**Hand-over note after the visit to the site security firm**

They guard depots and trade-fair halls at night. They want a knee-high patrol robot on tracks that carries a small quadcopter on its roof, so that one guard can look round a corner or over a fence without walking there. We expect to build 20 a year. It is a premium product: reliability and looks count for more than the last saving.

What it must do:
- Fit a van bay: at most 750 mm long, 550 mm wide and 700 mm high with the drone aboard.
- Weigh about 25 kg. Two people lift it in by hand.
- Carry 3 kg of the customer's own equipment inside.
- Patrol at 0.75 m/s or more, climb 20° loading ramps and hold there with the power off.
- Climb a 50 mm step, come down off a 100 mm kerb, and pass over a 40 mm high object in the middle of its path.
- Run 3 hours at an average of 100 W. Their chargers serve 25.6 V packs, so the robot runs on that voltage. A guard must be able to change the battery without taking the body apart.
- Work in rain and dust, IP54.
- See and hear ahead and behind, and notice a drop in the floor before it drives over it.
- Have an emergency stop to ISO 13850 that doesn't depend on software.

The drone lands by itself, up to 15 mm off its mark and facing any way. It must recharge there, in the open, and stay put while the robot drives.

We are a small robot builder with a machine shop, a sheet-metal and welding bay and an electronics bench. Moulders, foundries, printing bureaus, extruders, coaters and the usual catalogue suppliers are within reach.

## Design

**1. What the patrol asks of the machine**

I budget the mass by group: pods 10.2 kg, drives 3.8, hull and frame 4, battery 4, covers 3.8, electronics 2.5, equipment plate with its posts 0.16, drone 0.06. That makes 28.5 kg, already over the wish. With 3 kg aboard the weight is 31.5 × 9.81 = 309 N.
- Ramp: 309 × sin 20° = 106 N, plus about 10% rolling drag, gives 135 N.
- Kerb: I take 2,200 N on a single road roller, about eight times the robot's own weight.
- Lift: snatched up at 2 g with the extra 3 kg, each of two grips takes 31.5 × 9.81 × 2 / 2 = 309 N.

**2. A track that meets a step as a ramp**

With both end wheels on the floor, each pod needs fewer rollers. But a 94 mm idler under its belt would meet a 50 mm edge on a face about 85° steep. The drive shaft would also take the kerb load: 2,200 N at 28.7 mm from its bearing is 63 N m, or 190 MPa in a 15 mm shaft, close to yield for stainless 303.

So I raise sprocket and idler to 112 and 118 mm, and five 60 mm rollers a side carry the robot over 408 mm of ground. The front run then rises at 54°. The bought belt is 60 mm wide, with 31 pitches of 44 mm and two rows of lugs.

**3. Rollers without springs**

Swing arms would soften the kerb but need width inside the pod. I use fixed axles of 42CrMo4. At the step down to the 12 mm journal, the load acts 28 mm out: 2,200 × 28 = 62 N m, or 365 MPa against a yield of about 750. At the plate the moment is 95 N m; tipping on the edge of its 22 mm foot, the axle pulls its 6.1 mm stud neck with 8.6 kN, or 290 MPa. The axles sit in a 4.76 mm plate of 7075, with a bolt to the hull between each two rollers. The ride is hard; that is the price.

**4. Two motors that don't fit end to end**

A 125 W brushless gearmotor with brake and encoder is 183 mm long. Two in line need 366 mm, and the hull is 270 mm wide inside. They therefore lie one behind the other, and each drives its sprocket shaft through a 1:1 toothed belt. Slotted brackets tension the belts.
- Torque: 0.4 N m × 20 × 0.8 = 6.4 N m rated, 15 N m peak.
- Pull: 6.4 / 0.056 m = 114 N a side, 229 N in all, against 135 N on the ramp.
- Speed: 150 rpm × 8 teeth × 44 mm = 0.88 m/s.
- Turning on the spot at a friction of 0.7: 0.7 × 309 × 0.408 / 4 = 22 N m. Over the 372 mm gauge that is 59 N a side; with drag, about 4.2 N m at each sprocket.
- Brake: 0.5 × 20 / 0.056 = 179 N a side, against 53 N on the ramp.

The shaft has its own two 6002 bearings, so the gearbox shaft bears only the belt's pull.

**5. A closed hull, and a frame that takes the lift**

A moulded body would need large tools for 20 robots a year. I fold the hull from 3.04 mm 5052 sheet and weld an end plate into each end. On it stands a welded frame of 19.05 mm square tube. The grips are bonded to the roof but also screwed to stubs on this frame, which is meant to take the lift and spare the 3 mm printed covers. The 309 N pull 28 mm outside a cup's back, and its two screws sit 21 mm below the stubs' tops: 309 × 28 / 21 / 2 = 206 N a screw. The top rail is the frame's worst place: 141 N at the front post × 143 mm = 20 N m, or 34 MPa, against about 100 beside a weld. The covers close on 6 mm foam tape squeezed to 4.2 mm.

The belly passes at 47 mm and the chin skid at 45 mm. The skid stays about 5 mm behind the line of the tracks' cleats, so it doesn't keep them off a step.

Tray and shelf are full and have no fixing point left for the customer's 3 kg. So a 1.9 mm plate with eight slots stands on four 60 mm posts above the computer, with room for 130 × 150 × 85 mm. Four screws free it, and the equipment is bolted to it on the bench. Off the kerb, 3 kg presses with 3 × 2,200 / 31.5 = 210 N. Over the 168 mm between the posts that is at most 210 × 0.168 / 4 = 8.8 N m, or 131 MPa across the slots, against a yield of about 190.

**6. Battery through the front**

The 25.6 V, 15 Ah pack slides through a front hatch onto a floating socket, under two straps that stay in place. It holds 384 Wh, or 3.8 hours at 100 W.

**7. A landing place with no right way round**

A funnel would centre the drone but collect rain, and two plain pads would need a heading. I set a 42 mm disc and a ring of 46 to 130 mm flush in a flat pad. One drone pin stands at the centre and the other 44 mm behind it, so both find their contact up to 20 mm off, at any heading. But for a short probe each second, the dock board must keep the contacts dead until a charger is recognised; that circuit isn't in the model yet. A magnet that a current pulse releases holds the drone with an estimated 4 N when it stands in the middle, and with less beside it, against 0.6 N of weight.

**8. Stopping, seeing and wiring**

The latching rear button has two contacts. One cuts the supply to contactor and brakes; the other removes the driver's torque enable. If the other did no more than that and the first stuck on a ramp, the robot could roll off. So the other also feeds the gates of the transistors in the return leads of contactor and brakes. When it opens, resistors pull these gates to 0 V, without software. Either contact alone takes the torque away and applies the brakes, which hold 179 N a side against 53 N on the ramp.

Cameras with microphones look ahead and behind, a scanner and a depth camera look forward, and range sensors watch the floor at both ends and the flanks. Thick leads rise through edged slots. The covers' thin leads part at plugs, most kinds of lead have their own connector, and no cable crosses a moving joint.

**Making, at 20 a year**
- Hull, trays, equipment plate, straps, hatch, pod covers: laser-cut 5052, bent where needed. No tools to pay for; bends need straight lines and relief.
- Side plates: laser-cut 7075, then drilled. Flat, because this alloy bends and welds badly.
- Frame: sawn 6061 tube, TIG welded.
- Housings, hubs, shafts, axles: turned, then milled where needed.
- Rollers, idlers, sprockets: turned acetal; the sprockets' pockets are milled.
- Body covers, fenders, drone frame and canopy: PA12 powder prints. Facets, bosses and seal lands cost nothing extra, but holes need play.
- Windows and foam: laser-cut.
- Bought: gearmotors, belts, tracks, bearings, seals, battery, computer, radio, motor driver, sensors, drone motors and propellers. Three circuit boards are our own.

**Assembly**
1. Weld the hull, its deck seams right through the sheet, and coat it; fit its nuts and studs.
2. Build each pod on its plate. Draw the idler back, lay the track on and tension it.
3. Dowel and bolt the pods to the hull; fit motors and belts.
4. Fit cradle, straps, scanner, tray, shelf and equipment plate, and wire them in the open.
5. Bolt on the frame, lower the hood, then fit front and rear.
6. Fit service panel, fenders and pod covers, then battery and hatch.
7. Test both stop contacts; set the drone on its pad.

For service, hood, front and rear come off with screws from outside, and the fuses sit behind a lid at the rear.

**Check against the brief**
- Size: met, about 660 × 480 × 612 mm over screw heads and drone.
- Mass 25 kg: missed, about 28.5 kg.
- Two-person lift: there is a grip on each side; the printed cups and their screws are to be load-tested.
- 3 kg inside: met by calculation, on the equipment plate, with 131 MPa off a kerb; a load test must follow.
- Speed: met, 0.88 m/s. 20° ramp and holding: met by calculation.
- 50 mm step: the tracks' cleats reach furthest forward up to about 60 mm; the climb is to be tested.
- 100 mm kerb: the axles hold by calculation. The side plates, bent by 95 N m at an axle, are still to be calculated. The hull, with its deck seams welded through, and the battery's straps need a drop test.
- 40 mm object: met in the middle, 45 mm. Near the tracks, axle nuts hang to about 30 mm, side plates to 26 mm and skirts to 25 mm.
- 3 hours at 25.6 V: met, 3.8 hours.
- Battery change: met, four screws.
- IP54, hearing, and seeing in the light: to be tested. For the night, robot and drone lack lamps; these or low-light cameras must be added.
- Drop in the floor: open. The front range sensor covers about 60 mm right to 170 mm left of the middle, but the tracks run at 156 to 216 mm. Each track needs a sensor ahead of it.
- Emergency stop: either contact alone takes the torque away and applies the brakes; to be tested. ISO 13850 also wants yellow behind the red button; the panel's well is black and must be painted.
- Drone contact off the mark: met, 20 mm at any heading. Landing by itself, charging in rain, and holding on rough ground, above all off the middle: to be tested.
- Cost: not costed.

Not acceptable yet: the drone's guard is thin to save weight and may yield in a knock. There is no bumper.

Still open: outside screws are blackened steel and will rust before stainless would; they must become stainless. Fender screws bear straight on the nylon and need washers. The side panes have a thin bond line, so their seats must be deepened. The circuit boards are unvarnished and must be coated. Contactor and brake plugs fit each other's sockets, though at the same voltage; swapped, they could free a brake too early, so the contactor needs a plug of its own.

**To be done next**

The model that follows has none of this yet. Points 1 to 4 hold up its release, as do the changes named above.
1. Put a pressure-sensitive bumper at each end, wired into the stop circuit and clear of a step, the battery's way out and the sensors' view. Within 750 mm overall each can be 45 mm deep, but from 0.88 m/s the robot needs at least 0.88² / (2 × 0.7 × 9.81) = 56 mm to stop, so near obstacles and in reverse it must drive slowly enough for that depth.
2. Stiffen the drone's guard until a knock can't push it into the propellers; this costs flight time.
3. Calculate the printed cups for 309 N a grip, then cups, screws and frame with the bumpers' weight added.
4. Ask the security firm whether 28.5 kg plus the bumpers will do; if not, the pods must lose weight first.

design.py (build123d, millimetres) builds the pieces and their assembly, and ends with product, the parts list, where each made piece names the folder of its shop programs. Its other words: bodies: what moves as one, the first standing still; joins: how the copies of a body hold; joints: a tree, each at 0 in the pose drawn; stops: copies that meet at the end of a range; couples: gears, screws, belts and cables; rolls: how it runs on the floor; cables: drawn only; order: each copy with the way it comes from, and how far; show: about six seconds of the product at work; along: threaded on before the wire is fixed; carries: the load of its use; yearly: how many are made in a year; spec: the ratings, loads, sizes and flows of such a product; drives: what moves each axis; tools: tool points with their payload. Part 1 of 5:

FILE: design.py
"""Tracked patrol robot with a micro quadcopter docked on its roof. X forward, Y left, Z up."""

import functools
import math

from build123d import *


LEFT, RIGHT = 1, -1
SIDES = (LEFT, RIGHT)
UP = (Align.CENTER, Align.CENTER, Align.MIN)
DOWN = (Align.CENTER, Align.CENTER, Align.MAX)
CLEAR = {3: 3.4, 4: 4.5, 5: 5.5, 6: 6.6}  # clearance holes
INSERT_LENGTH = {3: 5, 4: 8}
CLINCH_HOLE = {3: 4.2, 4: 5.4, 5: 6.4, 6: 8.7}
SUNK_HEAD = 2.24  # ISO 10642 head, in diameters
EDGE_BREAK = 0.3  # milled on the cut edges of side plates and pod covers and on the hull's ends, and not drawn
WIDE_HOLE, SEAL_WASHER = 7, (4.3, 12, 1.2)  # an M4 finds its nut 1.5 off, as prints and weldments stray

# Body
WALL = 3
SEAM = 0.4
PRINT_PLAY = 0.6  # between a printed piece and what it goes round
BODY_HALF = 138
DECK_Z = 182  # top of hull and fenders, foot of the grey shells
ROOF_Z = 581
EAVE_Z = 567
SHOULDER_R = 32
CROWN_R = 150
HOOD_FRONT, HOOD_REAR = 201, -262
CROWN_FRONT, CROWN_REAR = 128, -170
WAIST_X, WAIST_Z, OVERHANG_Z = -210, 318, 352
SPLIT_Z = 510  # roof and side shells are printed apart and bonded into one hood
PAD_X = -21
PAD_Z = ROOF_Z  # flush, so that rain runs off
PAD_LENGTH = 250
PAD_WIDTH = 224
PAD_PLAY, PAD_LAND, PAD_BED = 1, 10, 0.5  # sealant fills the joint and lies on a land all round
PAD_BOSS, PAD_LEDGE, PAD_RIB_Y = 7, 24, 32
SCOOP_Y = 118
SCOOP_Z = 540
SCOOP_LIP_Z = 519
SCOOP_HALF = 82
SCOOP_LIP_HALF = 94
SCOOP_RUN = 1.15
GRIP_TOP = 570
GRIP_MOUTH, GRIP_DEPTH, GRIP_HALF = 10, 50, 64
GRIP_LIP, GRIP_LIP_Z, GRIP_CEILING = 7, 566, 574.5  # the fingers hook up behind the lip
SURROUND = [(-132, 488), (106, 488), (144, 450), (144, 362), (106, 324), (-132, 324), (-176, 365), (-176, 447)]
SURROUND_RISE, SURROUND_SPREAD = 14, 16
SIDE_PANEL = [(-129, 482), (85, 482), (85, 330), (-129, 330), (-170, 368), (-170, 444)]
PANE_T, PANE_LAP, PANE_PLAY = 3, 6, 1

# Front
FACE_X = 248
FACE_HALF = 118
FACE_TOP = 543
FACE_R = 15
GLASS_X = 224
GLASS_HALF = 100
GLASS_Z0 = 322
GLASS_Z1 = 508
RECESS_HALF = 114
RECESS_TOP = 539
RECESS_R = 10
RECESS_FLOOR = 50
BAND_X, BAND_Z0, BAND_Z1 = 250, 176, 250
SCAN_Z, SCAN_WIDTH, SCAN_HEIGHT = 206, 192, 44
HULL_Z = 47  # the hull's underside passes over the nuts of the roller axles
CHIN_ROOT, CHIN_Z, CHIN_TOP = 262, 45, 53
CHIN = [(204, CHIN_Z), (273, CHIN_Z), (277, 50), (CHIN_ROOT, CHIN_TOP), (204, CHIN_TOP)]  # a solid skid, raised behind the tracks' ramp
CHIN_HALF, CHIN_TIP_HALF = 116, 101
BROW_WIDTH, BROW_HEIGHT, BROW_WALL = 62, 22, 2
BROW_Z = RECESS_TOP - SEAM - BROW_HEIGHT / 2

HATCH_HALF, HATCH_Z0, HATCH_Z1, HATCH_T = 98, 56.5, 174.5, 3.04  # the dark panel under the band covers the battery
HATCH_Z, HATCH_GAP = (HATCH_Z0 + HATCH_Z1) / 2, 2
HATCH_X = GLASS_X + HATCH_GAP
HATCH_SCREWS = [(side * 90, HATCH_Z + z) for z in (-49, 49) for side in SIDES]
BAY_HALF, BAY_Z0, BAY_Z1 = 73, 64.5, 164  # the battery's way through bezel and hull
BEZEL_FEET = [(side * 90, HATCH_Z + z) for z in (-30, 30) for side in SIDES]  # screws behind the hatch, into the hull
BEZEL_HEADS, LUG_X = [(side * 82, 527) for side in SIDES], 193  # screws beside the brow, into the roof
BACK_X = GLASS_X - WALL  # inner face of the recess's back wall
GLASS_SIZE = (2 * (GLASS_HALF - 1 + PANE_LAP), GLASS_Z1 - GLASS_Z0 + 2 * PANE_LAP)
GLASS_Z = (GLASS_Z0 + GLASS_Z1) / 2
GASKET_T, GASKET_GAP, GLASS_PLAY = 1.5, 1, PRINT_PLAY
CLAMP_X = BACK_X - GASKET_GAP - PANE_T
CLAMP_SCREWS = [(side * y, z) for y, z in ((55, GLASS_Z0 - 13), (112, GLASS_Z), (55, GLASS_Z1 + 13)) for side in SIDES]
FASCIA_SCREWS = [(side * 80, z) for z in (242, 268) for side in SIDES]
BROW_SCREWS = [(side * 24, BROW_Z) for side in SIDES]
LENS_D, LENS_LENGTH, CAMERA_SCREW_Y = 10, 9, 11.5
LENS_GLAND, MICROPHONE_Y = 12.4, 16.6

# Seals of the hood: foam tape, squeezed by 30% between two lands
TAPE_T, TAPE_GAP, TAPE_WIDTH = 6, 4.2, 8
TAPE_INSET, LAND_INSET = 4, 13  # from the body's outer face
LAND_BACK = TAPE_GAP - SEAM  # the hood's edge stands over its land and sheds the rain
TONGUE_INSET, TONGUE_T = LAND_INSET + PRINT_PLAY, 2
SILL_X = WAIST_X + LAND_BACK
# Each seam: its line in the side view, with the hood on its left, and the foot of its bezel
FRONT_SEAM = ([(HOOD_FRONT, 0), (HOOD_FRONT, ROOF_Z + 10)], RECESS_FLOOR)
REAR_SEAM = ([(HOOD_REAR, ROOF_Z + 10), (HOOD_REAR, OVERHANG_Z), (WAIST_X, WAIST_Z), (WAIST_X, 0)], DECK_Z)

# Rear
TAIL_DEPTH, TAIL_HALF = 26, 118
TAIL_X, WAIST_FACE = HOOD_REAR - SEAM - TAIL_DEPTH, WAIST_X - SEAM - TAIL_DEPTH
PANEL_Z = 445
PANEL_WIDTH = 190
PANEL_HEIGHT = 150
PANEL_LAP = 20
PANEL_HOLE = 4.8  # ISO 273 coarse for M4: panel and bezel are both printed, and their holes stray
PANEL_GASKET_INSET = 12
PANEL_GASKET_T, PANEL_GASKET_GAP = 3, 2
PANEL_SCREWS = [(a * (PANEL_WIDTH / 2 - 7), PANEL_Z + b * (PANEL_HEIGHT / 2 - 7)) for a in (-1, 0, 1) for b in (-1, 0, 1) if a or b]
STOP_AT = (0, 468)
WELL_D, WELL_DEPTH = 54, 10
WING_Y, WING_LENGTH, WING_HEIGHT = 33, 40, 22  # two guards stand proud of the stop button, ISO 13850
REAR_CAMERA_AT = (-48, 416)
SPEAKER_AT = (32, 419)
SPEAKER_D, SPEAKER_CONE = 50, 44
SPEAKER_PITCH = 62
STOP_HOLE = 22.3  # IEC 60947-5-1 mounting hole
FAN_Z = 252
FAN_SIZE, FAN_DEPTH, FAN_PITCH = 80, 25, 71.5  # 80 fan
FAN_SCREWS = [(a * FAN_PITCH / 2, FAN_Z + b * FAN_PITCH / 2) for a in (-1, 1) for b in (-1, 1)]
FILTER_D = 82
FILTER_T = 10
FILTER_ROOM = 8
FILTER_PITCH = 108
FILTER_SCREWS = [(0, FAN_Z + way * FILTER_PITCH / 2) for way in (-1, 1)]
VENT_WIDTH = 3
VENT_LENGTH = 30
VENT_PITCH = 7
VENT_COUNT = 25
VENT_X = (TAIL_X + WAIST_FACE) / 2
VENT_MAT = (46, 184, 5)
SWITCH_AT, SOCKET_AT, FUSE_AT = (-62, 262), (62, 262), (-78, 220)
FUSE_SIZE, FUSE_PITCH, FUSE_FLANGE = (34, 24, 18), 11, (58, 32, 3)
FUSE_SCREWS = [(FUSE_AT[0] + side * 24, FUSE_AT[1]) for side in SIDES]

# Pods
POD_OUT, POD_EDGE = 238, 224
POD_OUTLINE = [(-298, DECK_Z), (303, DECK_Z), (344, 151), (345, 101), (240, 25), (-202, 25), (-309, 118), (-314, 160)]
COVER_OUTLINE = [(-268, 169), (305, 169), (320, 153), (318, 117), (219, 43), (-180, 43), (-268, 128), (-279, 154)]
COVER_T, COVER_RIM, COVER_LEDGE = 1.9, 2, 9
HUMP_FOOT = [(-168, BODY_HALF), (-132, 194), (80, 198), (140, BODY_HALF)]
HUMP_CROWN = [(-88, BODY_HALF), (-82, 156), (60, 156), (66, BODY_HALF)]
HUMP_Z = 243
HAND_OUTLINE, HAND_Y = [(-104, 184), (58, 184), (42, 232), (-72, 232)], BODY_HALF + WALL
FENDER_SPLIT, FENDER_LAP = 148, 12  # printed in two lengths and bonded
FENDER_SCREWS, FENDER_TAB = [(x, 142) for x in (-95, -45, 60, 120, 200)], 4

# Track and wheels, with "out" measured from the side plate's outer face
PLATE_T = 4.76
PLATE_OUT = BODY_HALF + PLATE_T
TRACK_Y = 186
TRACK_WIDTH = 60
TRACK_BASE = 4
CORD_DEPTH = 3
TRACK_PITCHES = 31  # of 44
TRACK_OUT = TRACK_Y - PLATE_OUT
CLEAT_HEIGHT, CLEAT_LENGTH = 4, 10
LUG_HEIGHT = 15
LUG_ROOT = 22  # the lugs are driven at their roots, and their tips swing clear of the teeth
LUG_TIP = 5
LUG_WIDTH = 10
LUG_GAP = 14
WHEEL_WIDTH, WHEEL_GROOVE, WHEELBASE = 56, 36, 488
SPROCKET_X, SPROCKET_Z, SPROCKET_D = -225, 112, 106
IDLER_X, IDLER_Z, IDLER_D = SPROCKET_X + WHEELBASE, 118, 94
ROLLER_D = 60
ROLLER_HUB = 28
ROLLER_BORE = 20
ROLLER_REAR = -182
ROLLER_PITCH = 102
ROLLER_COUNT = 5
ROLLER_Z = CLEAT_HEIGHT + TRACK_BASE + ROLLER_D / 2
ROLLER_XS = [ROLLER_REAR + ROLLER_PITCH * k for k in range(ROLLER_COUNT)]
BEARINGS = {"6901": (12, 24, 6), "6001": (12, 28, 8), "6002": (15, 32, 9)}
SEAT_GRIP, END_FLOAT, WHEEL_FLOAT, LEAD_IN = 0.08, 0.15, 0.4, 0.5
IDLER_HUB = 40
IDLER_BORE = 23
IDLER_RECESS_D = 34
IDLER_RECESS = 4
LIGHTENING_D, LIGHTENING_PCD, LIGHTENING_COUNT = 20, 63, 6
BLOCK_T = 13
# Axles: hexagon, thread and its length, foot, shoulder, bearing, start and length of the seat, DIN 6799 groove and clip thickness
ROLLER_AXLE = dict(hexagon=22.225, thread=8, pitch=1.25, stud=15, foot=6, shoulder=15, bearing="6901", start=TRACK_OUT - WHEEL_WIDTH / 2,
                   span=WHEEL_WIDTH, groove=8, clip=1)
IDLER_AXLE = dict(hexagon=22.225, thread=10, pitch=1.5, stud=12.5, foot=5.5, shoulder=16, bearing="6001",
                  start=TRACK_OUT - WHEEL_WIDTH / 2 + IDLER_RECESS - BLOCK_T, span=WHEEL_WIDTH - 2 * IDLER_RECESS, groove=8, clip=1)
AXLE_END = 2
BLOCK_WIDTH = 24
BLOCK_REAR = -146
BLOCK_SLOT = 6.6
SLACKEN, TENSION = 30, 12  # drawn back, the idler frees 43 of track; the lugs need 30 to pass over it
BLOCK_STUDS = (-118, -86)  # from the idler
JACK_LUG_X = IDLER_X - 190
JACK_LUG_T = 12.7
JACK_LUG_WIDTH = 36
JACK_LUG_PITCH = 24
JACK_BORE = 6.2
JACK_NUT = 3
SPACERS = [(-153, 136), (17, 136), (173, 138), (-83, 88), (117, 88)]
SPACER_D, SPACER_LENGTH, SPACER_THREAD = 9.525, POD_OUT - COVER_T - PLATE_OUT, 12
POD_BOLTS = [(x + ROLLER_PITCH / 2, 64) for x in ROLLER_XS[:-1]] + [(x, 142) for x in (-170, -15, 150)]  # the lower ones back the rollers
POD_DOWELS = [(-80, 70), (90, 152)]
DOWEL_D, DOWEL_GRIP, DOWEL_PLAY = 6, 0.03, 0.1
PLATE_WINDOWS = [(-172, -96, 84, 124), (-70, 54, 84, 126), (-150, -30, 153, 169), (0, 78, 153, 169), (102, 186, 153, 169)]

# Sprocket drive
SPROCKET_TEETH = 8
SPROCKET_WIDTH = 44
SPROCKET_WEB = 10
SPROCKET_RECESS = 62
GUIDE_WEB = 12
POCKET_ROOT, POCKET_R, TOOTH_R = 36, 10, 2
HUB_D = 30
HUB_FLANGE_D = 56
HUB_PCD = 44
HUB_OUT = 30.1
HUB_LENGTH = 26
HUB_FLANGE = TRACK_OUT - SPROCKET_WEB / 2 - HUB_OUT
HOUSING_D = 40
HOUSING_IN = -16
HOUSING_OUT = 28
HOUSING_FLANGE_D = 68
HOUSING_FLANGE = 9
HOUSING_PCD = 56
HOUSING_SHOULDER = 19
HOUSING_LIP_D = 23
SEAL_D = 26
SEAL_WIDTH = 7
SPIGOT_PLAY = 0.3
BORE_CLIP_OUT, BORE_CLIP_D, BORE_CLIP_GROOVE = -13.5, 33.7, 1.3  # DIN 472, 32
SHAFT_CLIP_D, SHAFT_CLIP_GROOVE = 14.3, 1.1  # DIN 471, 15
O_RING_BORE = 43
O_RING_CORD = 1.5
O_GROOVE_WIDTH = 2.4
O_GROOVE_DEPTH = 1.15
SHAFT_D = 15
JOURNAL_D = 15.01  # k5, ground
COLLAR_D = 19
SHAFT_IN = -49  # the belt passes between pulley and hull
SHAFT_TURN = 45  # the pulley's set screw faces the opening in the deck
SHAFT_OUT = HUB_OUT + HUB_LENGTH + END_FLOAT  # the end washer seats on the shaft, and its screw does not load the circlip
COLLAR_IN = BORE_CLIP_OUT + BORE_CLIP_GROOVE + BEARINGS["6002"][2] + END_FLOAT
COLLAR_OUT = HOUSING_SHOULDER - BEARINGS["6002"][2]
SLIP = 0.02
KEY_WIDTH = 5  # DIN 6885 A
KEY_LENGTH = 20  # DIN 6885 A
KEY_SEAT = 3  # DIN 6885 A
KEY_WAY = 2.3  # DIN 6885 A
END_WASHER_D, END_WASHER_T = 22, 3
PULLEY_BORE = 14
PULLEY_LENGTH = 26
PULLEY_HUB_D = 32
PULLEY_HUB = 10
PULLEY_FLANGE_D = 60
PULLEY_TEETH = 22  # GT3 8M
BELT_PITCH = 8  # GT3 8M
BELT_WIDTH = 12  # GT3 8M
BELT_CORD = 0.8  # GT3 8M
BELT_BACK = 2  # GT3 8M
PULLEY_R = PULLEY_TEETH * BELT_PITCH / math.tau
PULLEY_Y = PLATE_OUT + SHAFT_IN
BELT_Y = PULLEY_Y + (PULLEY_LENGTH + PULLEY_HUB) / 2
BELT_LENGTH = {LEFT: 560, RIGHT: 384}
MOTOR_Z, MOTOR_FACE = 92, 90
MOTOR_X = {side: SPROCKET_X + math.sqrt(((BELT_LENGTH[side] - PULLEY_TEETH * BELT_PITCH) / 2) ** 2 - (SPROCKET_Z - MOTOR_Z) ** 2) for side in SIDES}
GEARBOX_D = 60
GEARBOX_LENGTH = 62
GEARBOX_PILOT = 40
GEARBOX_PCD = 52
OUTPUT_LENGTH = 30
MOTOR_SIZE = 57
MOTOR_LENGTH = 75
BRAKE_D = 50
BRAKE_LENGTH = 28
ENCODER_D = 42
ENCODER_LENGTH = 18
MOTOR_NM = 0.4
MOTOR_PEAK_NM = 0.94
MOTOR_RPM = 3000
GEAR_RATIO = 20
EFFICIENCY = 0.8
BRACKET_T = 4.76
BRACKET_R = 6
BRACKET_WIDTH = 100
BRACKET_FOOT = 62
BRACKET_TOP = 34
BRACKET_SLIDE = 8
BRACKET_STUDS = [(x, y) for x in (-37, 37) for y in (-27, -50)]

# Hull and frame
HULL_T = 3.04
HULL_FRONT = HOOD_FRONT - LAND_BACK
HULL_REAR = -262
HULL_KNEE, HULL_HEEL = 133, 75  # the heel is cut away behind the ramp of the tracks
HULL_IN = BODY_HALF - HULL_T
FLOOR_Z = HULL_Z + HULL_T
FLANGE_Y = 102
FRONT_LEDGE_X = 158
REAR_LEDGE_X = -176
WELD_GAP = 0.2
HULL_PATH = [(-FLANGE_Y, DECK_Z), (-BODY_HALF, DECK_Z), (-BODY_HALF, HULL_Z), (BODY_HALF, HULL_Z), (BODY_HALF, DECK_Z), (FLANGE_Y, DECK_Z)]
FRONT_PATH = [(HULL_FRONT, FLOOR_Z), (HULL_FRONT, DECK_Z), (FRONT_LEDGE_X, DECK_Z)]
REAR_PATH = [(REAR_LEDGE_X, DECK_Z), (HULL_REAR + DECK_Z - HULL_KNEE, DECK_Z), (HULL_REAR, HULL_KNEE), (HULL_REAR, HULL_HEEL),
             (HULL_REAR + HULL_HEEL - FLOOR_Z, FLOOR_Z)]
BRACKET_PATH = [(-BRACKET_FOOT, 0), (BRACKET_T, 0), (BRACKET_T, MOTOR_Z - FLOOR_Z + BRACKET_TOP)]
TUBE = 19.05
TUBE_WALL = 1.6
TUBE_R = 1
FRAME_Y = 113
FRAME_TOP = 505
POST_X = {1: 175, -1: -185}  # front, rear
RAIL_X, RAIL_LENGTH = (POST_X[1] + POST_X[-1]) / 2, POST_X[1] - POST_X[-1] + TUBE
POST_Z = DECK_Z + TUBE
POST_LENGTH = FRAME_TOP - TUBE - POST_Z
POST_MIDDLE = POST_Z + POST_LENGTH / 2
CROSS_LENGTH = 2 * FRAME_Y - TUBE
CROSS_Z = FRAME_TOP - TUBE / 2
CROSS_XS = [PAD_X + x for x in (-53, 53)]
FRAME_BOLTS = [RAIL_X + x for x in (-150, -65, 65, 150)]
SHELL_SCREWS, SHELL_SLOT = [RAIL_X + x for x in (-48, 48)], 8  # in the fenders' hand recesses
RAIL_Z = DECK_Z + TUBE / 2
TAIL_SCREWS = [POST_MIDDLE + z for z in (-105, 0, 105)]
ACCESS = {3: 6.5, 6: 11.5}  # the head passes the tube's near wall
RIVET_NUT_D = 6
RIVET_NUT_HEAD = 0.8
CUP_Y = SCOOP_Y - WALL - GRIP_DEPTH - WALL  # the grip cups' backs are screwed to four stubs on the cross bars
STUB_Y, STUB_LENGTH, STUB_SCREW_Z = CUP_Y - RIVET_NUT_HEAD - TUBE / 2, 69, 553
STUB_MIDDLE = FRAME_TOP + STUB_LENGTH / 2
TOWER_D, TOWER_BORE, TOWER_FLOOR = 16, 12, 4
TOWER_HOLE, TOWER_WASHER = 6, (4.3, 10, 2)
NOTCH_X, NOTCH_WIDTH, NOTCH_Y = RAIL_X, 68, 117  # the motor pulleys pass the flanges here
BOSS_D, ROOF_LUG = {3: 8, 4: 11}, 12

# Battery and electronics
SHEET_T = 1.9
BATTERY_SIZE, PACK_VOLTS = (200, 140, 94), 25.6  # it slides in from the front, onto its socket
CRADLE_LIFT = 14
CRADLE_Z = FLOOR_Z + CRADLE_LIFT
BATTERY_REAR, BATTERY_Z = GLASS_X - BATTERY_SIZE[0], CRADLE_Z + SHEET_T
CRADLE_FRONT, CRADLE_HALF, CRADLE_WALL = FRONT_LEDGE_X - 2, 94, 92
CRADLE_PATH = [(BATTERY_REAR - SHEET_T, CRADLE_WALL), (BATTERY_REAR - SHEET_T, 0), (CRADLE_FRONT, 0)]
PACK_Z, PACK_SOCKET, PACK_NOSE, PACK_SCREW_Y = 140, (18, 60, 22), (8, 36, 14), 24
STRAP_XS = (55, 140)
STRAP_WIDTH = 22
STRAP_STUD_Y = 84
STRAP_PLAY = 0.5
STRAP_Y, STRAP_Z = BATTERY_SIZE[1] / 2 + STRAP_PLAY, BATTERY_SIZE[2] + STRAP_PLAY
STRAP_PATH = [(-CRADLE_HALF, 0), (-STRAP_Y, 0), (-STRAP_Y, STRAP_Z), (STRAP_Y, STRAP_Z), (STRAP_Y, 0), (CRADLE_HALF, 0)]
CUSHION_SIZE, CUSHION_Y = (14, 76, 3), 57  # they press the battery home
# Tray and shelf are screwed down from above and wired in the open, before frame and hood go on
TRAY_REAR, TRAY_FRONT, TRAY_HALF, TRAY_LIP = -193, 182, 100, 15
FOOT_HEIGHT, FOOT_Y = 20, 75
FRONT_FEET, REAR_FEET = ([(x, side * FOOT_Y) for side in SIDES] for x in (172, -186))
TRAY_UNDER = DECK_Z + FOOT_HEIGHT
TRAY_Z = TRAY_UNDER + SHEET_T
TRAY_PATH = [(-TRAY_HALF, TRAY_LIP), (-TRAY_HALF, 0), (TRAY_HALF, 0), (TRAY_HALF, TRAY_LIP)]
SLOT_R = 8
TRAY_SLOTS = [(-156, 0, 22, 134), (-20, 0, 28, 48)]  # cable ways: x, y, length, width
TRAY_WINDOWS = [(-95, 0, 56, 110), (75, -42, 80, 48), (65, 42, 100, 48)]
PILLARS = [(x, side * 84) for x in (-155, 143) for side in SIDES]
SHELF_REAR = -166
SHELF_FRONT = 154
SHELF_HALF = 94
SHELF_UNDER = TRAY_Z + SPACER_LENGTH
SHELF_Z = SHELF_UNDER + SHEET_T
SHELF_PATH = [(-SHELF_HALF, TRAY_LIP), (-SHELF_HALF, 0), (SHELF_HALF, 0), (SHELF_HALF, TRAY_LIP)]
SHELF_SLOTS = [(20, 0, 36, 130)]
SHELF_WINDOWS = [(-75, 0, 90, 110), (95, -42, 48, 40), (95, 42, 48, 32)]
# The customer's equipment is bolted to a slotted plate above the computer
EQUIPMENT_AT, EQUIPMENT_SIZE, EQUIPMENT_LIFT = (-70, 0), (130, 184), 60
EQUIPMENT_POSTS = [(EQUIPMENT_AT[0] + x, side * 84) for x in (-56, 56) for side in SIDES]
EQUIPMENT_UNDER = SHELF_Z + EQUIPMENT_LIFT
EAR_T = 3
# Bought units on ears: centre, body, screw holes
DRIVER = dict(at=(-95, 0), size=(76, 124, 30), holes=[(x, y) for x in (-28, 28) for y in (-69, 69)])
CONTACTOR = dict(at=(-20, -60), size=(34, 40, 38), holes=[(0, -27), (0, 27)])
COMPUTER = dict(at=(-75, 0), size=(110, 130, 46), holes=[(x, y) for x in (-42, 42) for y in (-72, 72)])
NETWORK = dict(at=(95, -42), size=(60, 56, 24), holes=[(-37, 0), (37, 0)])
RADIO = dict(at=(95, 42), size=(60, 48, 20), holes=[(-37, 0), (37, 0)])
SCANNER = dict(at=(222, 0), size=(36, 38, 16), holes=[(0, -26), (0, 26)])  # close behind its window, it sees 150 degrees
SCANNER_FEET, SCANNER_PLATE = [(176, side * 26) for side in SIDES], (168, 238, 32)
SENSOR_D, SENSOR_LENGTH = 12, 18  # guard sensors watch the floor ahead and behind, and both flanks
CLIFF_AT, CLIFF_TILT, FLANK_Z = (239, 55, BAND_Z0 + 3), 30, 345
DEPTH_Z, DEPTH_SIZE, DEPTH_PITCH = 420, (25, 90, 25), 45
BOARD_T = 1.6
BOARD_R = 2
POWER_SIZE, SAFETY_SIZE = (110, 76), (130, 76)
BOARD_INSET = 5
STANDOFF = 10
POWER_AT, SAFETY_AT = (75, -42), (65, 42)
BOARD_Z = TRAY_UNDER + STANDOFF
POWER_HOLES, SAFETY_HOLES = ([(a * (x / 2 - BOARD_INSET), b * (y / 2 - BOARD_INSET)) for a in (-1, 1) for b in (-1, 1)]
                             for x, y in (POWER_SIZE, SAFETY_SIZE))
POWER_PORTS = {"J1": (-48, -8), "J2": (-30, 30), "J3": (-12, 30), "J4": (6, 30), "J5": (24, 30), "J6": (47, 10), "J7": (24, -30), "J8": (-30, -30)}
SAFETY_PORTS = {"J1": (34, -30), "J2": (-45, 30), "J3": (-12, -30), "J4": (-12, 30), "J5": (2, 30), "J6": (-46, -30), "J7": (17, 30), "J9": (4, -30),
                "J10": (-30, -30), "J11": (58, 14), "J12": (34, 30), "J13": (-29, 30)}
DOCK_SIZE, DOCK_X, DOCK_Z = (52, 44), PAD_X - 68, 569
DOCK_PORTS = {"J1": (0, -15), "J2": (17, 7)}
DOCK_HOLES = [(a * 21, b * 17) for a in (-1, 1) for b in (-1, 1)]
CLIP_Z, CLIP_Y = 320, FRAME_Y - TUBE / 2 - 6
HARNESS_Z, HARNESS_SIZE = 360, (16, 36, 12)
PAD_SCREWS = [(PAD_X + a * (PAD_LENGTH / 2 - 17), b * 70) for a in (-1, 1) for b in (-1, 1)]
# The drone's middle pin stands on a disc and its tail pin on a ring round it: it charges at any heading, up to 20 off the middle
DISC_D, RING_BORE, RING_D, CONTACT_T = 42, 46, 130, 0.46
CONTACT_LEADS = [(-15, 0), (-30, 0)]
PINS = [(0, 0), (-(RING_BORE + RING_D) / 4, 0)]
PIN_D, PIN_BARREL, PIN_LENGTH = 2, 3.6, 4.4
MAGNET_D, MAGNET_LENGTH = 20, 22
KEEPER_D, KEEPER_BORE, KEEPER_T, KEEPER_LIFT = 32, 4, 0.38, 0.2  # across disc and air the magnet holds it with about 4 N
BOND = 0.2  # room for glue, on each side

# Drone
DRONE_Z = PAD_Z
GUARD_D, GUARD_WALL, GUARD_HEIGHT = 150, 1.2, 5.5
ROTOR_R, PROP_D, PROP_Z, PROP_BLADES = 48, 46, 2.5, 3
ROTOR_ANGLES = (45, 135, 225, 315)
CAN_D = 8.5
CAN_LENGTH = 20
CAN_Z = 8
SLEEVE_D = 10.6
SLEEVE_TOP = 20
ARM_Z, ARM_WIDTH = 9, 2.6
CELL_SIZE, CELL_PLAY, TUB_WALL, TUB_HEIGHT, TUB_FLOOR = (36, 20, 8), 0.3, 0.9, 14, 1.5
TUB_SIZE = (CELL_SIZE[0] + 2 * (CELL_PLAY + TUB_WALL), CELL_SIZE[1] + 2 * (CELL_PLAY + TUB_WALL), TUB_HEIGHT)
CELL_Z, CELL_PAD_T = TUB_HEIGHT - CELL_SIZE[2], 1
LANDING_SIZE, LANDING_Z = 8, 6  # a camera that looks down finds the pad
FLIGHT_SIZE, FLIGHT_SCREW_Y, EAR_DRONE = (26, 40, 1.6), 17, 1.4
CANOPY_Z = TUB_HEIGHT + FLIGHT_SIZE[2]
CANOPY_REAR = -22
CANOPY_FRONT = 26
CANOPY_HALF = 14
CANOPY_TOP = 31
CANOPY_WALL = 0.9
HALO_D = 78
HALO_WIDTH = 3
HALO_T = 2.5


def side_plane(y):
    """Sketch plane whose x and y are the robot's x and z."""
    return Plane.XZ.offset(-y)


def grown(points, by):
    """A convex outline with each side moved outward."""
    turn = 1 if sum(a[0] * b[1] - b[0] * a[1] for a, b in zip(points, points[1:] + points[:1])) > 0 else -1
    corners = []
    for before, here, after in zip(points[-1:] + points[:-1], points, points[1:] + points[:1]):
        a, b = (Vector(q[1] - p[1], p[0] - q[0]).normalized() * turn for p, q in ((before, here), (here, after)))
        shift = (a + b) * (by / (1 + a.dot(b)))
        corners.append((here[0] + shift.X, here[1] + shift.Y))
    return corners


def outline(points, radius=0):
    """A polygon with rounded corners."""
    turn = sum(a[0] * b[1] - b[0] * a[1] for a, b in zip(points, points[1:] + points[:1]))
    with BuildSketch() as sketch:
        Polygon(*(points if turn > 0 else points[::-1]), align=None)
        if radius:
            fillet(sketch.vertices(), radius)
    return sketch.sketch


def arch(half, bottom, top, radius):
    """A section across the body, with round shoulders."""
    with BuildSketch() as sketch:
        with Locations((0, bottom)):
            Rectangle(2 * half, top - bottom, align=(Align.CENTER, Align.MIN))
        fillet(sketch.vertices().group_by(Axis.Y)[-1], radius)
    return sketch.sketch


def faceted(*sections):
    """Straight flanks between sketches, each given with its plane."""
    with BuildPart() as body:
        loft([plane * sketch.face() for plane, sketch in sections], ruled=True)
    return body.part


def slab(points, y0, y1, radius=0):
    """An outline in the side view, from y0 to y1."""
    with BuildPart() as body:
        extrude(side_plane(y0) * outline(points, radius), amount=y1 - y0, dir=(0, 1, 0))
    return body.part


def block(x0, x1, y0, y1, z0, z1):
    return Solid.make_box(x1 - x0, y1 - y0, z1 - z0, Plane((x0, y0, z0)))


@functools.cache
def hood(inset=0):
    """The grey body; with an inset, the room in it, open below and at both ends."""
    over, top, eave = 2 * inset, ROOF_Z - inset, EAVE_Z - inset
    front, rear = HOOD_FRONT + over, HOOD_REAR - over
    fall_front, fall_rear = ((ROOF_Z - EAVE_Z) * over / abs(end - crown) for end, crown in ((HOOD_FRONT, CROWN_FRONT), (HOOD_REAR, CROWN_REAR)))
    with BuildPart() as body:
        with BuildSketch(Plane.XZ) as side:
            Polygon((rear, DECK_Z - over), (front, DECK_Z - over), (front, eave - fall_front), (CROWN_FRONT, top), (CROWN_REAR, top),
                    (rear, eave - fall_rear), align=None)
            fillet(side.vertices().group_by(Axis.Y)[-1], CROWN_R - inset)
        extrude(amount=BODY_HALF - inset, both=True)
        fillet([e for e in body.edges() if e.bounding_box().min.Z > SPLIT_Z and e.bounding_box().size.Y < 1], SHOULDER_R - inset)
    return body.part


def scoop(grow=0):
    """The faceted hollow in the left shoulder."""
    def section(half, bottom):
        half, bottom, top = half + grow / 2, bottom - 1.3 * grow, ROOF_Z + 20
        wide = half + SCOOP_RUN * (top - bottom)
        return outline([(PAD_X - half, bottom), (PAD_X + half, bottom), (PAD_X + wide, top), (PAD_X - wide, top)])

    out = 1.2  # the flanks run on past the side
    return faceted((side_plane(SCOOP_Y - grow), section(SCOOP_HALF, SCOOP_Z + grow)),
                   (side_plane(SCOOP_Y + out * (BODY_HALF - SCOOP_Y)),
                    section(SCOOP_HALF + out * (SCOOP_LIP_HALF - SCOOP_HALF), SCOOP_Z + out * (SCOOP_LIP_Z - SCOOP_Z))))


def grip_outline():
    low, wide = SCOOP_Z + 1, SCOOP_HALF - 2 + SCOOP_RUN * (GRIP_TOP - SCOOP_Z - 1)
    return [(-SCOOP_HALF + 2, low), (SCOOP_HALF - 2, low), (wide, GRIP_TOP), (-wide, GRIP_TOP)]


def surround(inset=0):
    """The raised eight-sided boss on the left flank."""
    return faceted((side_plane(BODY_HALF - inset), outline(grown(SURROUND, SURROUND_SPREAD - inset / 2), 18)),
                   (side_plane(BODY_HALF + SURROUND_RISE - inset), outline(grown(SURROUND, -inset / 2), 10)))


def bezel_body(inset=0):
    """The chamfered front; with an inset, the room in it."""
    side, top = inset * 1.1, inset * 1.15
    return faceted((Plane.YZ.offset(HOOD_FRONT + SEAM), arch(BODY_HALF - SEAM - side, RECESS_FLOOR + inset, EAVE_Z - top, SHOULDER_R - inset)),
                   (Plane.YZ.offset(FACE_X), arch(FACE_HALF - side, RECESS_FLOOR + inset, FACE_TOP - top, FACE_R - inset)))


def recess(grow=0):
    """The tall hollow in the front, which narrows toward the glass."""
    flare = (RECESS_HALF - GLASS_HALF) / (FACE_X - GLASS_X)
    return faceted(*((Plane.YZ.offset(x),
                      arch(GLASS_HALF + flare * (x - GLASS_X) + 1.15 * grow, RECESS_FLOOR - 10, RECESS_TOP + grow, RECESS_R + grow))
                     for x in (GLASS_X - abs(grow), BAND_X + 2)))


@functools.cache
def tail_body(inset=0):
    """The stepped, chamfered rear; with an inset, the room in it."""
    def plan(x):
        x, taper = x - SEAM, (BODY_HALF - TAIL_HALF) / TAIL_DEPTH
        wide = BODY_HALF - 1.3 * inset
        narrow = wide - taper * (TAIL_DEPTH - inset)
        return outline([(x, -wide), (x, wide), (x - TAIL_DEPTH + inset, narrow), (x - TAIL_DEPTH + inset, -narrow)])

    stations = ((DECK_Z + inset, WAIST_X), (WAIST_Z + inset / 2, WAIST_X), (OVERHANG_Z + inset / 2, HOOD_REAR), (FACE_TOP - FACE_R - 10, HOOD_REAR))
    rear, depth = HOOD_REAR - SEAM, TAIL_DEPTH - inset
    with BuildPart() as body:
        add(faceted(*((Plane.XY.offset(z), plan(x)) for z, x in stations)))
        add(faceted(*((Plane.YZ.offset(rear - run), arch(BODY_HALF - 1.3 * inset - (BODY_HALF - TAIL_HALF) * run / TAIL_DEPTH, stations[-1][0],
                                                         EAVE_Z - 1.4 * inset - (EAVE_Z - FACE_TOP) * run / TAIL_DEPTH,
                                                         SHOULDER_R - inset - (SHOULDER_R - FACE_R) * run / TAIL_DEPTH)) for run in (0, depth))))
    return body.part


def pod_body(inset=0):
    """The left pod; with an inset, the room in it."""
    whole = outline(grown(POD_OUTLINE, -inset), 12 - inset)
    return faceted((side_plane(BODY_HALF - inset), whole), (side_plane(POD_EDGE - inset / 2), whole),
                   (side_plane(POD_OUT - 1.6 * inset), outline(grown(COVER_OUTLINE, COVER_RIM - inset / 2), 8 - inset)))


def hump(inset=0):
    """The faceted rise on the left fender that holds the hand recess."""
    def plan(points, back):
        return outline([(x - math.copysign(back * inset, x), y if y == BODY_HALF else y - 1.2 * inset) for x, y in points])

    return faceted((Plane.XY.offset(DECK_Z), plan(HUMP_FOOT, 2.2)), (Plane.XY.offset(HUMP_Z - inset), plan(HUMP_CROWN, 0.6)))


def both(shape):
    """A feature of the left side and its twin on the right."""
    return [shape, shape.mirror(Plane.XZ)]


def rod(start, way, d, length):
    return Solid.make_cylinder(d / 2, length, Plane(start, z_dir=way))


def insert_hole(mouth, way, d, beyond=2):
    """The seat of a heat-set insert, with room for the screw's tip."""
    return [rod(mouth, way, d + 1, INSERT_LENGTH[d]), rod(mouth, way, d + 0.4, INSERT_LENGTH[d] + beyond)]


def tower(foot, way, length):
    """A well from a bezel's face down to its seat, and what is cut from it for a screw on a sealing washer."""
    floor = Vector(foot) + Vector(way) * TOWER_FLOOR
    return rod(foot, way, TOWER_D, length), [rod(foot, way, TOWER_HOLE, TOWER_FLOOR), rod(floor, way, TOWER_BORE, length - TOWER_FLOOR)]


def window(x0, x1, half, z0, z1, radius, y=0):
    """A rounded rectangle across the body, from x0 to x1."""
    with BuildPart() as body:
        with BuildSketch(Plane.YZ.offset(x0)), Locations((y, (z0 + z1) / 2)):
            RectangleRounded(2 * half, z1 - z0, radius)
        extrude(amount=x1 - x0)
    return body.part


def beside(path, by):
    """A line of corners, moved to its left."""
    lefts = [Vector(a[1] - b[1], b[0] - a[0]).normalized() for a, b in zip(path, path[1:])]
    corners = [Vector(p) + (a + b) * (by / (1 + a.dot(b))) for p, a, b in zip(path, lefts[:1] + lefts, lefts + lefts[-1:])]
    return [(p.X, p.Y) for p in corners]


def folded(path, t, r):
    """The section of a bent sheet. One face follows the path, and the metal lies to its left."""
    ways, other = [Vector(b) - Vector(a) for a, b in zip(path, path[1:])], beside(path, t)
    with BuildSketch() as sketch:
        Polygon(*path, *other[::-1], align=None)
        for k in range(1, len(path) - 1):
            outer, inner = (path[k], other[k]) if ways[k - 1].cross(ways[k]).Z > 0 else (other[k], path[k])
            for corner, radius in ((inner, r), (outer, r + t)):
                fillet(sketch.vertices().sort_by_distance(corner)[0], radius)
    return sketch.sketch


def tunnel(inset, foot):
    """The body's cross section, inset all round, from end to end."""
    with BuildPart() as body:
        extrude(Plane.YZ * arch(BODY_HALF - inset, foot + inset, EAVE_Z - inset, SHOULDER_R - inset), amount=300, both=True)
    return body.part


def land(seam, near, far, inset):
    """A flange along a seam, between two depths on the hood's side of it, that reaches in to an inset."""
    path, foot = seam
    return slab(beside(path, near) + beside(path, far)[::-1], -BODY_HALF, BODY_HALF) - tunnel(inset, foot)


def hood_lands():
    return [land(seam, LAND_BACK, LAND_BACK + WALL, LAND_INSET) for seam in (FRONT_SEAM, REAR_SEAM)]


def bezel_land(seam):
    return land(seam, -SEAM - WALL, 1, TONGUE_INSET + TONGUE_T)


def tongue(seam):
    """The lip by which a bezel enters the hood's land."""
    return land(seam, -SEAM - 1, LAND_BACK + WALL, TONGUE_INSET + TONGUE_T) & tunnel(TONGUE_INSET, OVERHANG_Z)


def foot_band(outer, inner, z0, z1):
    """A band on the deck between two insets, along both flanks and across the rear."""
    rear = SILL_X - WALL
    return block(rear + outer, HULL_FRONT, outer - BODY_HALF, BODY_HALF - outer, z0, z1) - block(rear + inner, HULL_FRONT, inner - BODY_HALF,
                                                                                                  BODY_HALF - inner, z0, z1)


def turned(profile):
    """A round solid about z from its half section: (diameter, z) corners."""
    with BuildPart() as body:
        revolve(Plane.XZ * outline([(d / 2, z) for d, z in profile]), Axis.Z)
    return body.part


def circle_of(d, count, start=45):
    return [(d / 2 * math.cos(math.radians(start + 360 * k / count)), d / 2 * math.sin(math.radians(start + 360 * k / count))) for k in range(count)]


def holes_at(unit):
    return [(unit["at"][0] + x, unit["at"][1] + y) for x, y in unit["holes"]]


# ---------------------------------------------------------------- Covers: printed in PA12, sanded and painted

FORE = (1, 0, 0)
AFT = (-1, 0, 0)
ABOVE = (0, 0, 1)
BELOW = (0, 0, -1)
ACROSS = (0, 1, 0)
CUT, KEEP = Mode.SUBTRACT, Mode.INTERSECT


@functools.cache
def make_left_shell():
    inner, face, seat, foot = BODY_HALF - WALL, BODY_HALF + SURROUND_RISE, FRAME_Y + TUBE / 2 + RIVET_NUT_HEAD, DECK_Z + TAPE_GAP
    edge = [(WAIST_X, DECK_Z), (HOOD_FRONT, DECK_Z), (HOOD_FRONT, SPLIT_Z), (HOOD_REAR, SPLIT_Z), (HOOD_REAR, OVERHANG_Z), (WAIST_X, WAIST_Z)]
    with BuildPart() as room:
        add(surround(WALL))
        add(slab(grown(SIDE_PANEL, WALL), face - PANE_T - WALL, face, 6), mode=CUT)
    with BuildPart() as flanges:  # lands for the seals, and half of the rear sill
        add([*hood_lands(), foot_band(WALL, LAND_INSET, foot, foot + WALL)])
        add(block(HOOD_REAR, HOOD_FRONT, 0, inner, foot, SPLIT_Z), mode=KEEP)
    with BuildPart() as shell:
        add([slab(edge, inner, BODY_HALF), surround()])
        add(room.part, mode=CUT)
        add(slab(SIDE_PANEL, face - PANE_T, face, 5), mode=CUT)
        add(slab(grown(SIDE_PANEL, -PANE_LAP - PANE_PLAY), inner, face, 4), mode=CUT)
        add(flanges.part)
        for z in (DECK_Z + 30, WAIST_Z - 30):  # stiffening ribs
            add(block(POST_X[-1] + TUBE, POST_X[1] - TUBE, inner - 6, inner, z, z + 2))
        for x in SHELL_SCREWS:  # slotted bosses that bear on the bottom rail
            with BuildSketch(Plane.YZ.offset(x)):
                Polygon((seat + 2, foot), (inner, foot), (inner, RAIL_Z + 6), (seat, RAIL_Z + 6), (seat, foot + 2), align=None)
            extrude(amount=SHELL_SLOT, both=True)
            with BuildSketch(side_plane(BODY_HALF)), Locations((x, RAIL_Z)):
                SlotOverall(SHELL_SLOT, CLEAR[4])
            extrude(amount=BODY_HALF - seat, mode=CUT)
    return shell.part


def make_right_shell():
    with BuildPart() as shell:
        add(mirror(make_left_shell(), Plane.XZ, mode=Mode.PRIVATE))
    return shell.part


def make_side_panel():
    with BuildPart() as pane:
        extrude(outline(grown(SIDE_PANEL, -PANE_PLAY), 4), amount=PANE_T)
    return pane.part


def make_roof():
    inner, bed, seat = BODY_HALF - WALL, PAD_Z - WALL - PAD_BED, PAD_Z - PAD_BOSS
    x0, x1, half = PAD_X - PAD_LENGTH / 2 - PAD_PLAY, PAD_X + PAD_LENGTH / 2 + PAD_PLAY, PAD_WIDTH / 2 + PAD_PLAY
    with BuildPart() as room:
        add(hood(WALL))
        add(both(scoop(WALL)), mode=CUT)
        add(block(x0 - WALL, x1 + WALL, -SCOOP_Y, SCOOP_Y, bed - WALL, ROOF_Z), mode=CUT)
        add(hood_lands(), mode=CUT)
        for y, z in BEZEL_HEADS:  # lugs for the front bezel
            add(slab([(LUG_X - ROOF_LUG, z - 7), (LUG_X, z - 7), (LUG_X, ROOF_Z), (LUG_X - 3 * ROOF_LUG, ROOF_Z)], y - ROOF_LUG / 2, y + ROOF_LUG / 2),
                mode=CUT)
    with BuildPart() as roof:
        add(hood())
        split(bisect_by=Plane.XY.offset(SPLIT_Z))
        add(room.part, mode=CUT)
        add(both(scoop()), mode=CUT)
        add(both(slab([(PAD_X + x, z) for x, z in grip_outline()], SCOOP_Y - WALL - 1, SCOOP_Y + 0.5, 2)), mode=CUT)
        add([block(x0, x1, -half, half, bed, ROOF_Z + 1),
             block(x0 + PAD_LAND, x1 - PAD_LAND, PAD_LAND - half, half - PAD_LAND, seat, ROOF_Z)], mode=CUT)
        for x, y in PAD_SCREWS:  # the pad's ledges
            near, far = (x0, x0 + PAD_LEDGE) if x < PAD_X else (x1, x1 - PAD_LEDGE)
            for reach, top in ((far, seat), (near + math.copysign(PAD_LAND, far - near), bed)):
                add(block(*sorted((near, reach)), y - 8, y + 8, seat - WALL, top))
            add(rod((x, y, seat), BELOW, 4, WALL), mode=CUT)
        for lip in (block(HOOD_REAR + 12, HOOD_FRONT - 12, inner - BOND - 2, inner - BOND, SPLIT_Z - 4, SPLIT_Z + 4),
                    block(HOOD_REAR + 12, HOOD_FRONT - 12, inner - 1, inner + 1, SPLIT_Z, SPLIT_Z + 4)):  # the bonded lap
            add(both(lip))
        for y, z in BEZEL_HEADS:
            add(insert_hole((LUG_X, y, z), AFT, 4), mode=CUT)
    return roof.part


def make_foot_tape():
    with BuildPart() as tape:
        add(foot_band(TAPE_INSET, TAPE_INSET + TAPE_WIDTH, DECK_Z + TAPE_GAP - TAPE_T, DECK_Z + TAPE_GAP))
    return tape.part


def make_seam_tape(seam, near):
    with BuildPart() as tape:
        add(land(seam, near, near + TAPE_T, TAPE_INSET + TAPE_WIDTH))
        add(tunnel(TAPE_INSET, seam[1]), mode=KEEP)
    return tape.part


def make_grip_cup():
    """The dark hand hold under the left edge of the pad. Its back is screwed to the frame, which takes the lift."""
    mouth, floor = SCOOP_Y - WALL, grip_outline()[0][1]
    shape, lip = [(PAD_X + x, z) for x, z in grip_outline()], mouth - GRIP_MOUTH
    x0, x1 = PAD_X - GRIP_HALF, PAD_X + GRIP_HALF
    with BuildPart() as cup:
        add(slab(grown(shape, WALL), lip - WALL, mouth, 4))
        add(block(x0 - WALL, x1 + WALL, CUP_Y, lip - WALL, floor - WALL, GRIP_TOP + WALL))
        chamfer(cup.edges().filter_by(Axis.X).group_by(Axis.Y)[0].sort_by(Axis.Z)[0], 2)
        add(block(x0 - WALL, x1 + WALL, CUP_Y, lip - GRIP_LIP + WALL, GRIP_TOP, GRIP_CEILING + WALL))
        add(slab(shape, lip, mouth, 2), mode=CUT)
        add([block(x0, x1, CUP_Y + WALL, lip, floor, GRIP_LIP_Z), block(x0, x1, CUP_Y + WALL, lip - GRIP_LIP, floor, GRIP_CEILING)], mode=CUT)
        add([rod((x, CUP_Y, STUB_SCREW_Z), ACROSS, WIDE_HOLE, WALL) for x in CROSS_XS], mode=CUT)
    return cup.part


def make_pad():
    """Origin: the middle of its top. Disc and ring are bonded in flush, over the magnet; their leads are potted."""
    screws = [(x - PAD_X, y) for x, y in PAD_SCREWS]
    dock = [(DOCK_X - PAD_X + x, y) for x, y in DOCK_HOLES]
    with BuildPart() as pad:
        with BuildSketch():
            RectangleRounded(PAD_LENGTH, PAD_WIDTH, 2)
        extrude(amount=-WALL)
        with BuildSketch(Plane.XY.offset(-WALL)):  # ribs and the magnet's seat
            with GridLocations(1, 2 * PAD_RIB_Y, 1, 2):
                Rectangle(PAD_LENGTH - 2 * PAD_LAND - 2, WALL)
            Rectangle(WALL, 2 * PAD_RIB_Y)
            Circle(MAGNET_D / 2 + WALL)
        extrude(amount=-9)
        for places, depth in ((screws, PAD_BOSS), (dock, PAD_Z - DOCK_Z)):
            add([rod((x, y, -1), BELOW, BOSS_D[3], depth - 1) for x, y in places])
            for x, y in places:
                add(insert_hole((x, y, -depth), ABOVE, 3, 0.6), mode=CUT)
        with BuildSketch():
            Circle(RING_D / 2 + BOND)
            Circle(RING_BORE / 2 - BOND, mode=CUT)
            Circle(DISC_D / 2 + BOND)
        extrude(amount=-CONTACT_T, mode=CUT)
        add([rod((0, 0, 0), BELOW, MAGNET_D + 2 * BOND, MAGNET_LENGTH)] + [rod((x, y, 0), BELOW, 3, WALL) for x, y in CONTACT_LEADS], mode=CUT)
    return pad.part


def make_contact_disc():
    return make_disc(DISC_D, CONTACT_T)


def make_contact_ring():
    return make_ring(RING_BORE, RING_D, 0, CONTACT_T)

def make_front_bezel():
    with BuildPart() as room:
        add(bezel_body(WALL))
        add(recess(WALL), mode=CUT)
        add(block(FACE_X - WALL, FACE_X, -BODY_HALF, BODY_HALF, 0, ROOF_Z), mode=CUT)
        add([rod((CLAMP_X, y, z), FORE, BOSS_D[3], FACE_X - CLAMP_X) for y, z in CLAMP_SCREWS], mode=CUT)
        add(bezel_land(FRONT_SEAM), mode=CUT)
    with BuildPart() as chin:
        add(slab(CHIN, -CHIN_HALF, CHIN_HALF))
        with BuildSketch():
            Polygon((0, 0), (CHIN[2][0], 0), (CHIN[2][0], CHIN_TIP_HALF), (CHIN_ROOT, CHIN_HALF), (0, CHIN_HALF), align=None)
            mirror(about=Plane.XZ)
        extrude(amount=CHIN_TOP, mode=KEEP)
    with BuildPart() as bezel:
        add(bezel_body())
        add(room.part, mode=CUT)
        add(recess(), mode=CUT)
        add([chin.part, tongue(FRONT_SEAM)])
        for x, screws in ((HULL_FRONT, BEZEL_FEET), (LUG_X, BEZEL_HEADS)):
            for y, z in screws:
                well, holes = tower((x, y, z), FORE, GLASS_X - x)
                add(well)
                add(holes, mode=CUT)
        for y, z in HATCH_SCREWS:  # bosses that set the squeeze of the hatch's gasket
            add(rod((HATCH_X, y, z), AFT, BOSS_D[4], 12))
            add(insert_hole((HATCH_X, y, z), AFT, 4), mode=CUT)
        add(window(BACK_X, GLASS_X, GLASS_HALF - 1, GLASS_Z0, GLASS_Z1, 6), mode=CUT)
        add(window(BACK_X, GLASS_X, SCAN_WIDTH / 2, BAND_Z0 + WALL, SCAN_Z + SCAN_HEIGHT / 2, 4), mode=CUT)
        add(window(HOOD_FRONT, GLASS_X, BAY_HALF, BAY_Z0, BAY_Z1, 4), mode=CUT)
        half, rise = GLASS_SIZE[0] / 2 + GLASS_PLAY, GLASS_SIZE[1] / 2 + GLASS_PLAY  # a rim round the pane
        add(window(CLAMP_X + 0.5, BACK_X, half + 2, GLASS_Z - rise - 2.5, GLASS_Z + rise + 2.5, 9))
        add(window(CLAMP_X, BACK_X, half, GLASS_Z - rise, GLASS_Z + rise, 6), mode=CUT)
        for y, z in CLAMP_SCREWS:
            add(insert_hole((CLAMP_X, y, z), FORE, 3, 0.5), mode=CUT)
        for d, screws in ((4, FASCIA_SCREWS), (3, BROW_SCREWS)):
            add([rod((BACK_X, y, z), FORE, CLEAR[d], WALL) for y, z in screws], mode=CUT)
        add(window(BACK_X, GLASS_X, 17, BROW_Z - 8, BROW_Z + 8, 2), mode=CUT)  # the camera is changed through it
    return bezel.part


CLIFF_WAY = (-math.sin(math.radians(CLIFF_TILT)), 0, math.cos(math.radians(CLIFF_TILT)))  # from the sensor's face inward
OVERHANG_WAY = tuple(Vector(OVERHANG_Z - WAIST_Z, 0, WAIST_X - HOOD_REAR).normalized())  # square to the overhang, inward
VENT_Z = WAIST_Z + WALL / 2 + (WAIST_FACE + WALL - VENT_X) * (OVERHANG_Z - WAIST_Z) / (WAIST_X - HOOD_REAR)
TAIL_SENSOR_AT = tuple(Vector(VENT_X, 0, VENT_Z) - Vector(OVERHANG_WAY) * WALL)


def sensor_bore(face, way):
    return rod(Vector(face) - Vector(way) * SENSOR_D, way, SENSOR_D + 2 * BOND, SENSOR_D + SENSOR_LENGTH)


def make_fascia():
    """The sloping sill and the band with the scanner's window."""
    profile = [(GLASS_X, BAND_Z0), (BAND_X, BAND_Z0), (BAND_X, BAND_Z1), (GLASS_X + 1.5, GLASS_Z0), (GLASS_X, GLASS_Z0)]
    inside = [(GLASS_X, BAND_Z0 + WALL), (BAND_X - PANE_T - WALL, BAND_Z0 + WALL), (BAND_X - PANE_T - WALL, BAND_Z1 + 6), (GLASS_X, GLASS_Z0 - 8)]
    low, high = SCAN_Z - SCAN_HEIGHT / 2, SCAN_Z + SCAN_HEIGHT / 2
    with BuildPart() as room:
        add(slab(inside, -FACE_HALF, FACE_HALF))
        add(recess(-WALL), mode=KEEP)
        add([rod((GLASS_X, y, z), FORE, BOSS_D[4], BAND_X - GLASS_X) for y, z in FASCIA_SCREWS], mode=CUT)
        add(rod(Vector(CLIFF_AT) - Vector(CLIFF_WAY) * 6, CLIFF_WAY, SENSOR_D + 4, 14), mode=CUT)  # the guard sensor's seat
    with BuildPart() as fascia:
        add(slab(profile, -FACE_HALF, FACE_HALF))
        add(recess(-SEAM), mode=KEEP)
        add(room.part, mode=CUT)
        add(window(BAND_X - PANE_T - 1, BAND_X, SCAN_WIDTH / 2, low, high, 4), mode=CUT)
        add(window(GLASS_X, BAND_X, SCAN_WIDTH / 2 - PANE_LAP, low + PANE_LAP, high - PANE_LAP, 3), mode=CUT)
        for y, z in FASCIA_SCREWS:
            add(insert_hole((GLASS_X, y, z), FORE, 4), mode=CUT)
        add(sensor_bore(CLIFF_AT, CLIFF_WAY), mode=CUT)
    return fascia.part


def camera_seat(x, way, y, z):
    """The bosses and the O-ring's gland that hold a camera behind the wall face x, and the holes for screws, lens and microphone."""
    length, inward, outward = LENS_LENGTH - 2, (way, 0, 0), (-way, 0, 0)
    bosses = [rod((x, y + side * CAMERA_SCREW_Y, z), inward, 5.5, length) for side in SIDES] + [rod((x, y, z), inward, LENS_GLAND + 3, 2.5)]
    holes = [rod((x + way * length, y + side * CAMERA_SCREW_Y, z), outward, 1.7, 6.5) for side in SIDES] + [rod((x, y, z), inward, LENS_GLAND, 2.5)]
    return bosses, holes + [rod((x, y, z), outward, LENS_D + PRINT_PLAY, WALL), rod((x, y + MICROPHONE_Y, z), outward, 1.5, WALL)]


def make_camera_pod():
    front, low, high = FACE_X - 1, BROW_Z - BROW_HEIGHT / 2, BROW_Z + BROW_HEIGHT / 2
    bosses, holes = camera_seat(front - BROW_WALL, -1, 0, BROW_Z)
    with BuildPart() as pod:
        add(window(GLASS_X, front, BROW_WIDTH / 2, low, high, 4))
        chamfer(pod.faces().sort_by(Axis.X)[-1].edges(), 1)
        add(window(GLASS_X, front - BROW_WALL, BROW_SCREWS[0][0] - 5, low + BROW_WALL, high - BROW_WALL, 2), mode=CUT)
        add(bosses)
        add(holes, mode=CUT)
        for y, z in BROW_SCREWS:
            add(insert_hole((GLASS_X, y, z), FORE, 3), mode=CUT)
    return pod.part


def make_pane(width, height, radius):
    with BuildPart() as pane:
        with BuildSketch():
            RectangleRounded(width, height, radius)
        extrude(amount=PANE_T)
    return pane.part


def make_main_window():
    return make_pane(*GLASS_SIZE, 6)


def make_scanner_window():
    return make_pane(SCAN_WIDTH - 2 * PANE_PLAY, SCAN_HEIGHT - 2 * PANE_PLAY, 3)


def make_hatch():
    with BuildPart() as hatch:
        with BuildSketch():
            RectangleRounded(2 * HATCH_HALF, HATCH_Z1 - HATCH_Z0, 6)
            with Locations([(y, z - HATCH_Z) for y, z in HATCH_SCREWS]):
                Circle(CLEAR[4] / 2, mode=CUT)
        extrude(amount=HATCH_T)
    return hatch.part


def make_gasket(width, height, web, t):
    with BuildPart() as gasket:
        with BuildSketch():
            RectangleRounded(width, height, 6)
            RectangleRounded(width - 2 * web, height - 2 * web, 6, mode=CUT)
        extrude(amount=t)
    return gasket.part


def make_window_gasket():
    return make_gasket(*GLASS_SIZE, PANE_LAP, GASKET_T)


def make_panel_gasket():
    return make_gasket(PANEL_WIDTH - 2 * PANEL_GASKET_INSET, PANEL_HEIGHT - 2 * PANEL_GASKET_INSET, PANE_LAP, PANEL_GASKET_T)


def make_hatch_gasket():
    return make_gasket(2 * (BAY_HALF + PANE_PLAY + PANE_LAP), BAY_Z1 - BAY_Z0 + 2 * (PANE_PLAY + PANE_LAP), PANE_LAP, PANEL_GASKET_T)


def make_speaker_gasket():
    return make_ring(SPEAKER_CONE, SPEAKER_D, 0, GASKET_T)


def make_vent_mat():
    with BuildPart() as mat:
        with BuildSketch():
            RectangleRounded(*VENT_MAT[:2], 4)
            Circle(SENSOR_D / 2 + 2, mode=CUT)
        extrude(amount=VENT_MAT[2])
    return mat.part


def make_window_clamp():
    screws = [(y, z - GLASS_Z) for y, z in CLAMP_SCREWS]
    with BuildPart() as clamp:
        with BuildSketch():
            RectangleRounded(GLASS_SIZE[0], GLASS_SIZE[1] + 6, 6)
            with Locations(screws):
                RectangleRounded(18, 12, 2)
                Circle(CLEAR[3] / 2, mode=CUT)
            RectangleRounded(GLASS_SIZE[0] - 16, GLASS_SIZE[1] - 14, 6, mode=CUT)
        extrude(amount=SHEET_T)
    return clamp.part
